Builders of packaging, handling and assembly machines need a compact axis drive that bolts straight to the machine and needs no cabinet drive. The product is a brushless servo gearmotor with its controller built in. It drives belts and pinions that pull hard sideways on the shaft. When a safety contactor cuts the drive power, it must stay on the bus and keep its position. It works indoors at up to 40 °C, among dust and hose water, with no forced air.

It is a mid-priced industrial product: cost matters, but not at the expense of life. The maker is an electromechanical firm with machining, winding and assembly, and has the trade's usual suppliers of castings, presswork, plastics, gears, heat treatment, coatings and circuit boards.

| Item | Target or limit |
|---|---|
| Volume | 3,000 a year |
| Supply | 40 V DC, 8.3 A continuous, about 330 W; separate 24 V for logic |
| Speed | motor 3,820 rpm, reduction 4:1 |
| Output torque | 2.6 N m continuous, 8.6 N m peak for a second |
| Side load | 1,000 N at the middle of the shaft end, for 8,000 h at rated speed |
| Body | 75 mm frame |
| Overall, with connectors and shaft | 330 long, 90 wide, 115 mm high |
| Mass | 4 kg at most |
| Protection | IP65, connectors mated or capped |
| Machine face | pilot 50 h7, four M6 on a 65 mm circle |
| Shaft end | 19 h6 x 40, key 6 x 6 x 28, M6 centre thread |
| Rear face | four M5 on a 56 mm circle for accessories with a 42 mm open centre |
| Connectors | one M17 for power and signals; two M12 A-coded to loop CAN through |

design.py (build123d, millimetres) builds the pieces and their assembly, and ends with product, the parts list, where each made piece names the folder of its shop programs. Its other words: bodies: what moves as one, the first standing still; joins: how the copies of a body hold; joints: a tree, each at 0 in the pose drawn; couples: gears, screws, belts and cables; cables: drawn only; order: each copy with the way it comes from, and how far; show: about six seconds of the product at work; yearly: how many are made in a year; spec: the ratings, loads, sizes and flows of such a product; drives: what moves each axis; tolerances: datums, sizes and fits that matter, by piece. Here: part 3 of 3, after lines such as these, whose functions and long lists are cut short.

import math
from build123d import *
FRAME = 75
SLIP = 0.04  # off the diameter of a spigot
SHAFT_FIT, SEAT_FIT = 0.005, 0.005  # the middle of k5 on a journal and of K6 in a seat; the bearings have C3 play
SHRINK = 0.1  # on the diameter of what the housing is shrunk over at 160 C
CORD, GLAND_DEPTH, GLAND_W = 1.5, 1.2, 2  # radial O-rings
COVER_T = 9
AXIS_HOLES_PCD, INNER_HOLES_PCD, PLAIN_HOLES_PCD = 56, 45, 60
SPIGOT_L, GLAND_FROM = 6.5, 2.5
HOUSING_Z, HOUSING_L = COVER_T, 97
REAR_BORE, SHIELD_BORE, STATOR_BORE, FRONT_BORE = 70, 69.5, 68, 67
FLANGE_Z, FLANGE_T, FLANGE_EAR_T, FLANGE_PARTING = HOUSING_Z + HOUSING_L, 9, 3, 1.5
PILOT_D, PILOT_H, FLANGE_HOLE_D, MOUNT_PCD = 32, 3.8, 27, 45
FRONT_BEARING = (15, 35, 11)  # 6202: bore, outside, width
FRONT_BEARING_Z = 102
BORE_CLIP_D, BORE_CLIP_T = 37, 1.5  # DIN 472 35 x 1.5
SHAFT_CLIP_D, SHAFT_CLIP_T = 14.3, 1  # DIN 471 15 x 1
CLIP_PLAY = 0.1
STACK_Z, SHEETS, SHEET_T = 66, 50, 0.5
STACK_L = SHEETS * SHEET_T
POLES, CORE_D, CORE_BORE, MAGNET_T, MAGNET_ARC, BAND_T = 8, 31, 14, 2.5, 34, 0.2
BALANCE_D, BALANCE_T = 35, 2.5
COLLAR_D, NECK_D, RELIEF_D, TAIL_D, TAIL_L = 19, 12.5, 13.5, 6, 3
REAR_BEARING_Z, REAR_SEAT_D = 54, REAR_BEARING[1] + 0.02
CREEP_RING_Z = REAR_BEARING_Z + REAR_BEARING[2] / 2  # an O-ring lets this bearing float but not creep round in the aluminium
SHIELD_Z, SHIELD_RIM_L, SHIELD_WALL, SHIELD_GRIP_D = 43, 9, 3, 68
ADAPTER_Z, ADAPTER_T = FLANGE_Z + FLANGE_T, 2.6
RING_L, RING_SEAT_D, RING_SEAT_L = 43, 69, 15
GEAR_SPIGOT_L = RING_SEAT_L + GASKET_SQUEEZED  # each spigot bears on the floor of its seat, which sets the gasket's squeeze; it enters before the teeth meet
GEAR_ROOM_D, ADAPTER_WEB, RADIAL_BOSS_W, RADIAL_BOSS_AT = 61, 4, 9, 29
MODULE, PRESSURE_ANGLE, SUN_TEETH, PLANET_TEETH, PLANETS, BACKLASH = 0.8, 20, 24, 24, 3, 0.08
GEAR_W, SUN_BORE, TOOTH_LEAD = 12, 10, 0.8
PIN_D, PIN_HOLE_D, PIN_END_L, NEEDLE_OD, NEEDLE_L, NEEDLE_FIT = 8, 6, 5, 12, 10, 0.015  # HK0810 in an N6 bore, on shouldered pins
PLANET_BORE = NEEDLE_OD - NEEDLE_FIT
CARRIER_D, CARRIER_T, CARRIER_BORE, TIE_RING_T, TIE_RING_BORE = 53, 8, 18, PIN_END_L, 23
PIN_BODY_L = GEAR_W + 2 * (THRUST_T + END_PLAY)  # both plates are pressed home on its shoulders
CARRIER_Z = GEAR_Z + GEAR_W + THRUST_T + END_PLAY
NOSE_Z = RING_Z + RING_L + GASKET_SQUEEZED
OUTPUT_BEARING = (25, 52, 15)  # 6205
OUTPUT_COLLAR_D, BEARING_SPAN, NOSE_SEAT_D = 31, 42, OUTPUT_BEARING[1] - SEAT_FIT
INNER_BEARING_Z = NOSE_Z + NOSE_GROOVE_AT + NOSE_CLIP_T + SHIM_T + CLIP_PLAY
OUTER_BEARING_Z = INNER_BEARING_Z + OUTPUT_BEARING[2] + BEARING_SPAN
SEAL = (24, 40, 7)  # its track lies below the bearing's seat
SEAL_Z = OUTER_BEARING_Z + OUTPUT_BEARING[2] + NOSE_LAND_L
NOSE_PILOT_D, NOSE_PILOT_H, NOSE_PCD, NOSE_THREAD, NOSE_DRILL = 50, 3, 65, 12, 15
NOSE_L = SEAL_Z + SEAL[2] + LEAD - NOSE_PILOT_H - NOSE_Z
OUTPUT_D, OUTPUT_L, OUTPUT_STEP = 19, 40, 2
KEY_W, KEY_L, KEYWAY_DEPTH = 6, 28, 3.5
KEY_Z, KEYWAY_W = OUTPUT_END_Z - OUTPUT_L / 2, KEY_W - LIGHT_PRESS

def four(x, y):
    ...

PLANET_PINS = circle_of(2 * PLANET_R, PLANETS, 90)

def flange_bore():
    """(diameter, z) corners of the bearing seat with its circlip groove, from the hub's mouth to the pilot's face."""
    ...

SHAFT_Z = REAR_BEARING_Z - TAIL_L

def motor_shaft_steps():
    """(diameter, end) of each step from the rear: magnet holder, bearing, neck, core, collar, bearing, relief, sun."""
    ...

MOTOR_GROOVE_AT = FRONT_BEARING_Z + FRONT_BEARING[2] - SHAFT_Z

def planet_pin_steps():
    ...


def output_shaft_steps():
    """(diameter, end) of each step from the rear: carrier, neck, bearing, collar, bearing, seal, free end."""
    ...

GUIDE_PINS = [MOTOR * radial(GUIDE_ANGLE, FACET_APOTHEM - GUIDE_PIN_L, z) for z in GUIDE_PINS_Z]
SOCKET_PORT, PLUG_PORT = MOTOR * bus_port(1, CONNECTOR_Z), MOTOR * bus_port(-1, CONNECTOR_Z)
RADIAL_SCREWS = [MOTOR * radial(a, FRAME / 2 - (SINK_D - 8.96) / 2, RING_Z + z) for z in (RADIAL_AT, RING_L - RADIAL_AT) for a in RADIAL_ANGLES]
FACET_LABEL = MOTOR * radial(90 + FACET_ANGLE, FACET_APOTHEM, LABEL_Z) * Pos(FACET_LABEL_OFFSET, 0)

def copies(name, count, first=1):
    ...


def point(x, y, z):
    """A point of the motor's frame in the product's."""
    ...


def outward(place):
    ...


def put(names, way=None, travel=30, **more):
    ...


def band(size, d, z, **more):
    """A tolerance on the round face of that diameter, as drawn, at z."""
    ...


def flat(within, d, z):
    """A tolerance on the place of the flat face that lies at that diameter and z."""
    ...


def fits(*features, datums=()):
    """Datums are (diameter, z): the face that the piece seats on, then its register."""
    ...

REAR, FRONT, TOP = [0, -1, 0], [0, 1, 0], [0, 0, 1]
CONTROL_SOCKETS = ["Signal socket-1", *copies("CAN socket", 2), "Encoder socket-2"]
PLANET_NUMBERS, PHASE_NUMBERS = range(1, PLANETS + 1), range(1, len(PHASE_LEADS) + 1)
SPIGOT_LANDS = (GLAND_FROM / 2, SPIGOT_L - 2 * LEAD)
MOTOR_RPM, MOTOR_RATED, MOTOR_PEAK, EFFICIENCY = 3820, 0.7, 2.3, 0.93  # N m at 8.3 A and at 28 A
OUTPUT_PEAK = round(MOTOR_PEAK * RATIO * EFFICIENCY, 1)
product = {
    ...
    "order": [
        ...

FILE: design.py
        {"group": "flange", "steps": [
            put("Front flange-1"), put(["Front bearing inner ring-1", "Front bearing outer ring-1"], REAR), put("Bore circlip-1", REAR), put("Flange O-ring-1", REAR)]},
        # The shaft's bare rear end stands on its shoulder in the press's sleeve while the front bearing, by its inner ring, and the sun go on.
        # Then it is turned over onto its front end for the rear bearing. No press force passes through the balls of either
        {"group": "flange and rotor", "steps": [
            put("@rotor"), put("@flange", FRONT, 60), put("Motor shaft circlip-1", FRONT, 40), put("Sun gear-1", FRONT),
            put(["Rear bearing inner ring-1", "Rear bearing outer ring-1"], REAR)]},
        {"group": "sensor magnet", "steps": [put("Magnet holder-1"), put("Encoder magnet-1", REAR)]},
        {"group": "adapter", "steps": [put("Gearbox adapter-1"), put("Adapter O-ring-1", REAR)]},
        {"group": "power stage", "steps": [put("Power board-1"), put(["Stacking socket-1", *copies("Supply terminal", 3)], REAR), put(copies("Phase socket", 3), FRONT)]},
        {"group": "encoder", "steps": [put("Encoder board-1"), put("Encoder socket-1", REAR)]},
        {"group": "controller", "steps": [put("Control board-1"), put(CONTROL_SOCKETS[:3], REAR), put(["Stacking header-1", CONTROL_SOCKETS[3]], FRONT), put("Encoder plug-2", FRONT, 10)]},
        {"group": "cover", "steps": [put("Rear cover-1"), put("Cover O-ring-1", FRONT)]},
        {"group": "socket", "steps": [put(["Bus socket-1", "Bus socket insert-1"]), *[put(name, [-v for v in outward(SOCKET_PORT)]) for name in ("Lock nut-1", "Connector seat-1", "Seat O-ring-1")]]},
        {"group": "plug", "steps": [put(["Bus plug-1", "Bus plug insert-1"]), *[put(name, [-v for v in outward(PLUG_PORT)]) for name in ("Lock nut-2", "Connector seat-2", "Seat O-ring-2")]]},
        *[{"group": f"planet {i}", "steps": [put(f"Planet gear-{i}"), put([f"Needle bearing cup-{i}", f"Needle bearing needles-{i}"], REAR)]} for i in PLANET_NUMBERS],
        {"group": "carrier", "steps": [put("Planet carrier-1"), put(copies("Planet pin", PLANETS), REAR)]},
        {"group": "spindle", "steps": [
            put("Output shaft-1"), put(["Output bearing inner ring-1", "Output bearing outer ring-1"], REAR, 50), put(["Output bearing inner ring-2", "Output bearing outer ring-2"], FRONT, 80)]},
        {"group": "output end", "steps": [
            put("Output housing-1"), put("@spindle", REAR, 150), put("Bearing shim-1", REAR), put("Output circlip-1", REAR),  # at 80 C the housing lets both bearings drop in
            put("@carrier", REAR),  # carrier and ring are pressed on with the shaft's end on the anvil, so that no bearing takes the force
            put(copies("Thrust washer", PLANETS, PLANETS + 1), REAR), *[put(f"@planet {i}", REAR) for i in PLANET_NUMBERS], put(copies("Thrust washer", PLANETS), REAR),
            put("Carrier ring-1", REAR), put("Shaft seal-1", FRONT, 60)]},
        put("Housing-1"), put(copies("Guide pin", 2), outward(GUIDE_PINS[0])),
        put("@stator", REAR, 95), put("Bearing carrier-1", REAR, 60), put("Bearing O-ring-1", FRONT, 60), put("Wave spring-1", FRONT, 60),
        put("@flange and rotor", FRONT, 65), put(copies("Corner screw", 8)[1::2], FRONT),
        put("@sensor magnet", REAR, 50), put("Encoder bracket-1", REAR, 50), put("@encoder", REAR, 50), put(copies("Encoder screw", 2), REAR, 50),
        put("Thermal pad-1", REAR, 50), put("@power stage", REAR, 50), put(copies("Standoff", 4), REAR, 50), put("Encoder plug-1", REAR),
        put("@socket", outward(SOCKET_PORT)), put("@plug", outward(PLUG_PORT)),
        put("Connector plate-1", TOP), put("Receptacle O-ring-1", TOP), put(["Power receptacle-1", "Power receptacle insert-1"], TOP),
        *[put(f"Receptacle screw-{i}", path=[[0, 0, 9], [x, y, 0], [0, 0, 25]]) for i, (x, y) in enumerate(four(2, 2), 1)],
        put(copies("Ring lug", 3), REAR, 40), put(copies("Terminal screw", 3), REAR, 40), put("@controller", REAR, 40), put(copies("Board screw", 4), REAR),
        put(["Signal plug-1", *copies("CAN plug", 2)], REAR, 15), put("@cover", REAR), put(copies("Corner screw", 8)[::2], REAR),

        put("@adapter", FRONT, 40), put(copies("Adapter screw", 4), FRONT, 40), put("Gasket-1", FRONT, 40), put("Ring gear-1", FRONT, 40),
        put("Gasket-2", FRONT), put("@output end", FRONT, 40), *[put([f"Radial screw-{i + 1}", f"Radial screw-{i + 5}"], outward(RADIAL_SCREWS[i])) for i in range(4)],
        put("Parallel key-1", TOP), put("Label-1", TOP), put("Label-2", outward(FACET_LABEL)), put("Dust cap-1", outward(PLUG_PORT)),
    ],
    "show": [{"move": {"output": 360}, "seconds": 2}, {"move": {"output": 270}, "seconds": 0.8}, {"move": {"output": 180}, "seconds": 0.8}, {"move": {"output": 720}, "seconds": 2.4}],
    "tolerances": {
        "Housing": fits(*[band("JS7", d, z - HOUSING_Z) for d, z in ((STATOR_BORE, STACK_Z + STACK_L / 2), (SHIELD_BORE, SHIELD_Z + SHIELD_RIM_L / 2),
                                                                     (REAR_BORE, HOUSING_Z + SPIGOT_L), (FRONT_BORE, FLANGE_Z - SPIGOT_L))]),
        "Rear cover": fits(*[band("js7", REAR_BORE - SLIP, COVER_T + z) for z in SPIGOT_LANDS], band("js9", REAR_BORE - 2 * GLAND_DEPTH, COVER_T + GLAND_FROM + GLAND_W / 2)),
        "Bearing carrier": fits(*[band("JS7", REAR_SEAT_D, CREEP_RING_Z + side * GLAND_W - SHIELD_Z) for side in (-1, 1)], band("js7", SHIELD_BORE + SHRINK, SHIELD_RIM_L - 2)),
        "Front flange": fits(band("JS6", FRONT_BEARING[1] - SEAT_FIT, 0), *[band("js6", FRONT_BORE - SLIP, -z) for z in SPIGOT_LANDS], band("js9", FRONT_BORE - 2 * GLAND_DEPTH, -GLAND_FROM - GLAND_W / 2),
                             band("js6", PILOT_D - SLIP, FLANGE_T + PILOT_H / 2, position=0.03), flat(0.03, BORE_CLIP_D - 1, flange_bore()[3][1]),
                             datums=[(FLANGE_HOLE_D + 4, flange_bore()[-2][1]), (FRONT_BEARING[1] - SEAT_FIT, 0)]),
        "Motor shaft": fits(*[band("js5", d, end - 4) for d, end in motor_shaft_steps()[1::2]], flat(0.03, SHAFT_CLIP_D + 0.3, MOTOR_GROOVE_AT + SHAFT_CLIP_T + CLIP_PLAY),
                            datums=[(COLLAR_D - 2, FRONT_BEARING_Z - SHAFT_Z), (FRONT_BEARING[0] + SHAFT_FIT, MOTOR_GROOVE_AT - 4)]),
        "Balance plate": fits(band("JS6", CORE_BORE, BALANCE_T / 2)),
        "Gearbox adapter": fits(band("js7", RING_SEAT_D - SLIP, ADAPTER_T + 2), band("JS6", PILOT_D, ADAPTER_WEB / 2, position=0.02), flat(0.03, FRAME - 3, ADAPTER_T),
                                datums=[(RING_SEAT_D - 3, ADAPTER_T + GEAR_SPIGOT_L), (RING_SEAT_D - SLIP, ADAPTER_T + 2)]),
        "Ring gear": fits(band("JS7", RING_SEAT_D, 2), band("JS7", RING_SEAT_D, RING_L - 2, position=0.03),
                          *[flat(0.03, d, z) for d, z in ((RING_SEAT_D - 3, RING_SEAT_L), (RING_SEAT_D - 3, RING_L - RING_SEAT_L), (FRAME - 3, RING_L))], datums=[(FRAME - 3, 0), (RING_SEAT_D, 2)]),
        "Sun gear": fits(band("JS6", SUN_BORE, GEAR_W / 2)),
        "Planet gear": fits({"at": [0, 0, GEAR_W / 2], "d": PLANET_BORE, "size": "JS6", "ra": 0.8}, flat(0.05, NEEDLE_OD + 3, GEAR_W), datums=[(NEEDLE_OD + 3, 0), (PLANET_BORE, GEAR_W / 2)]),
        "Planet pin": fits(*[band("h5" if d == PIN_D else "js5", d, end - 2) for d, end in planet_pin_steps()], flat(0.05, PIN_D - 1, PIN_END_L + PIN_BODY_L),
                           datums=[(PIN_D - 1, PIN_END_L), (PIN_D, PIN_END_L + 2)]),
        **{name: fits(band(size, bore, t / 2), *[{"at": [*xy, t / 2], "size": "H7", "position": 0.03} for xy in PLANET_PINS], datums=[(CARRIER_D - 4, t), (bore, t / 2)])
           for name, size, bore, t in (("Planet carrier", "JS6", CARRIER_BORE, CARRIER_T), ("Carrier ring", "H9", TIE_RING_BORE, TIE_RING_T))},
        "Output shaft": fits(*[band(size, d, end - 3) for size, (d, end) in zip(("js5", None, "js5", None, "js5", "h9", "h6"), output_shaft_steps()) if size],
                             {"at": [0, OUTPUT_D / 2 - KEYWAY_DEPTH / 2, KEY_Z + KEY_L / 2 - CARRIER_Z], "size": [-0.012, 0.018], "position": 0.05},  # the keyway's width, P9
                             datums=[(OUTPUT_COLLAR_D - 3, OUTER_BEARING_Z - CARRIER_Z), (OUTPUT_BEARING[0] + SHAFT_FIT, OUTER_BEARING_Z + 3 - CARRIER_Z)]),
        "Output housing": fits(*[band("JS6", NOSE_SEAT_D, z + OUTPUT_BEARING[2] / 2 - NOSE_Z) for z in (INNER_BEARING_Z, OUTER_BEARING_Z)],
                               band("js7", RING_SEAT_D - SLIP, -2, position=0.03), band("h7", NOSE_PILOT_D, NOSE_L + 1, position=0.04), band("H8", SEAL[1], SEAL_Z + 3 - NOSE_Z),
                               flat(0.03, FRAME - 3, 0), datums=[(RING_SEAT_D - 5, -GEAR_SPIGOT_L), (NOSE_SEAT_D, INNER_BEARING_Z + 3 - NOSE_Z)]),
    },
    "spec": {"grams": 3100, "volts": 40, "watts": 330, "ip": 65, "rpm": MOTOR_RPM,
             "mates": [["Output housing-1", f"PCD {NOSE_PCD}"], ["Output housing-1", "M6"], ["Output shaft-1", "M6"], ["Rear cover-1", f"PCD {AXIS_HOLES_PCD}"]],
             "loads": [{"on": "Output shaft-1", "newtons": 1000, "way": [0, 0, -1], "at": point(0, 0, KEY_Z)}, {"joint": "output", "newton_metres": OUTPUT_PEAK}]},
}
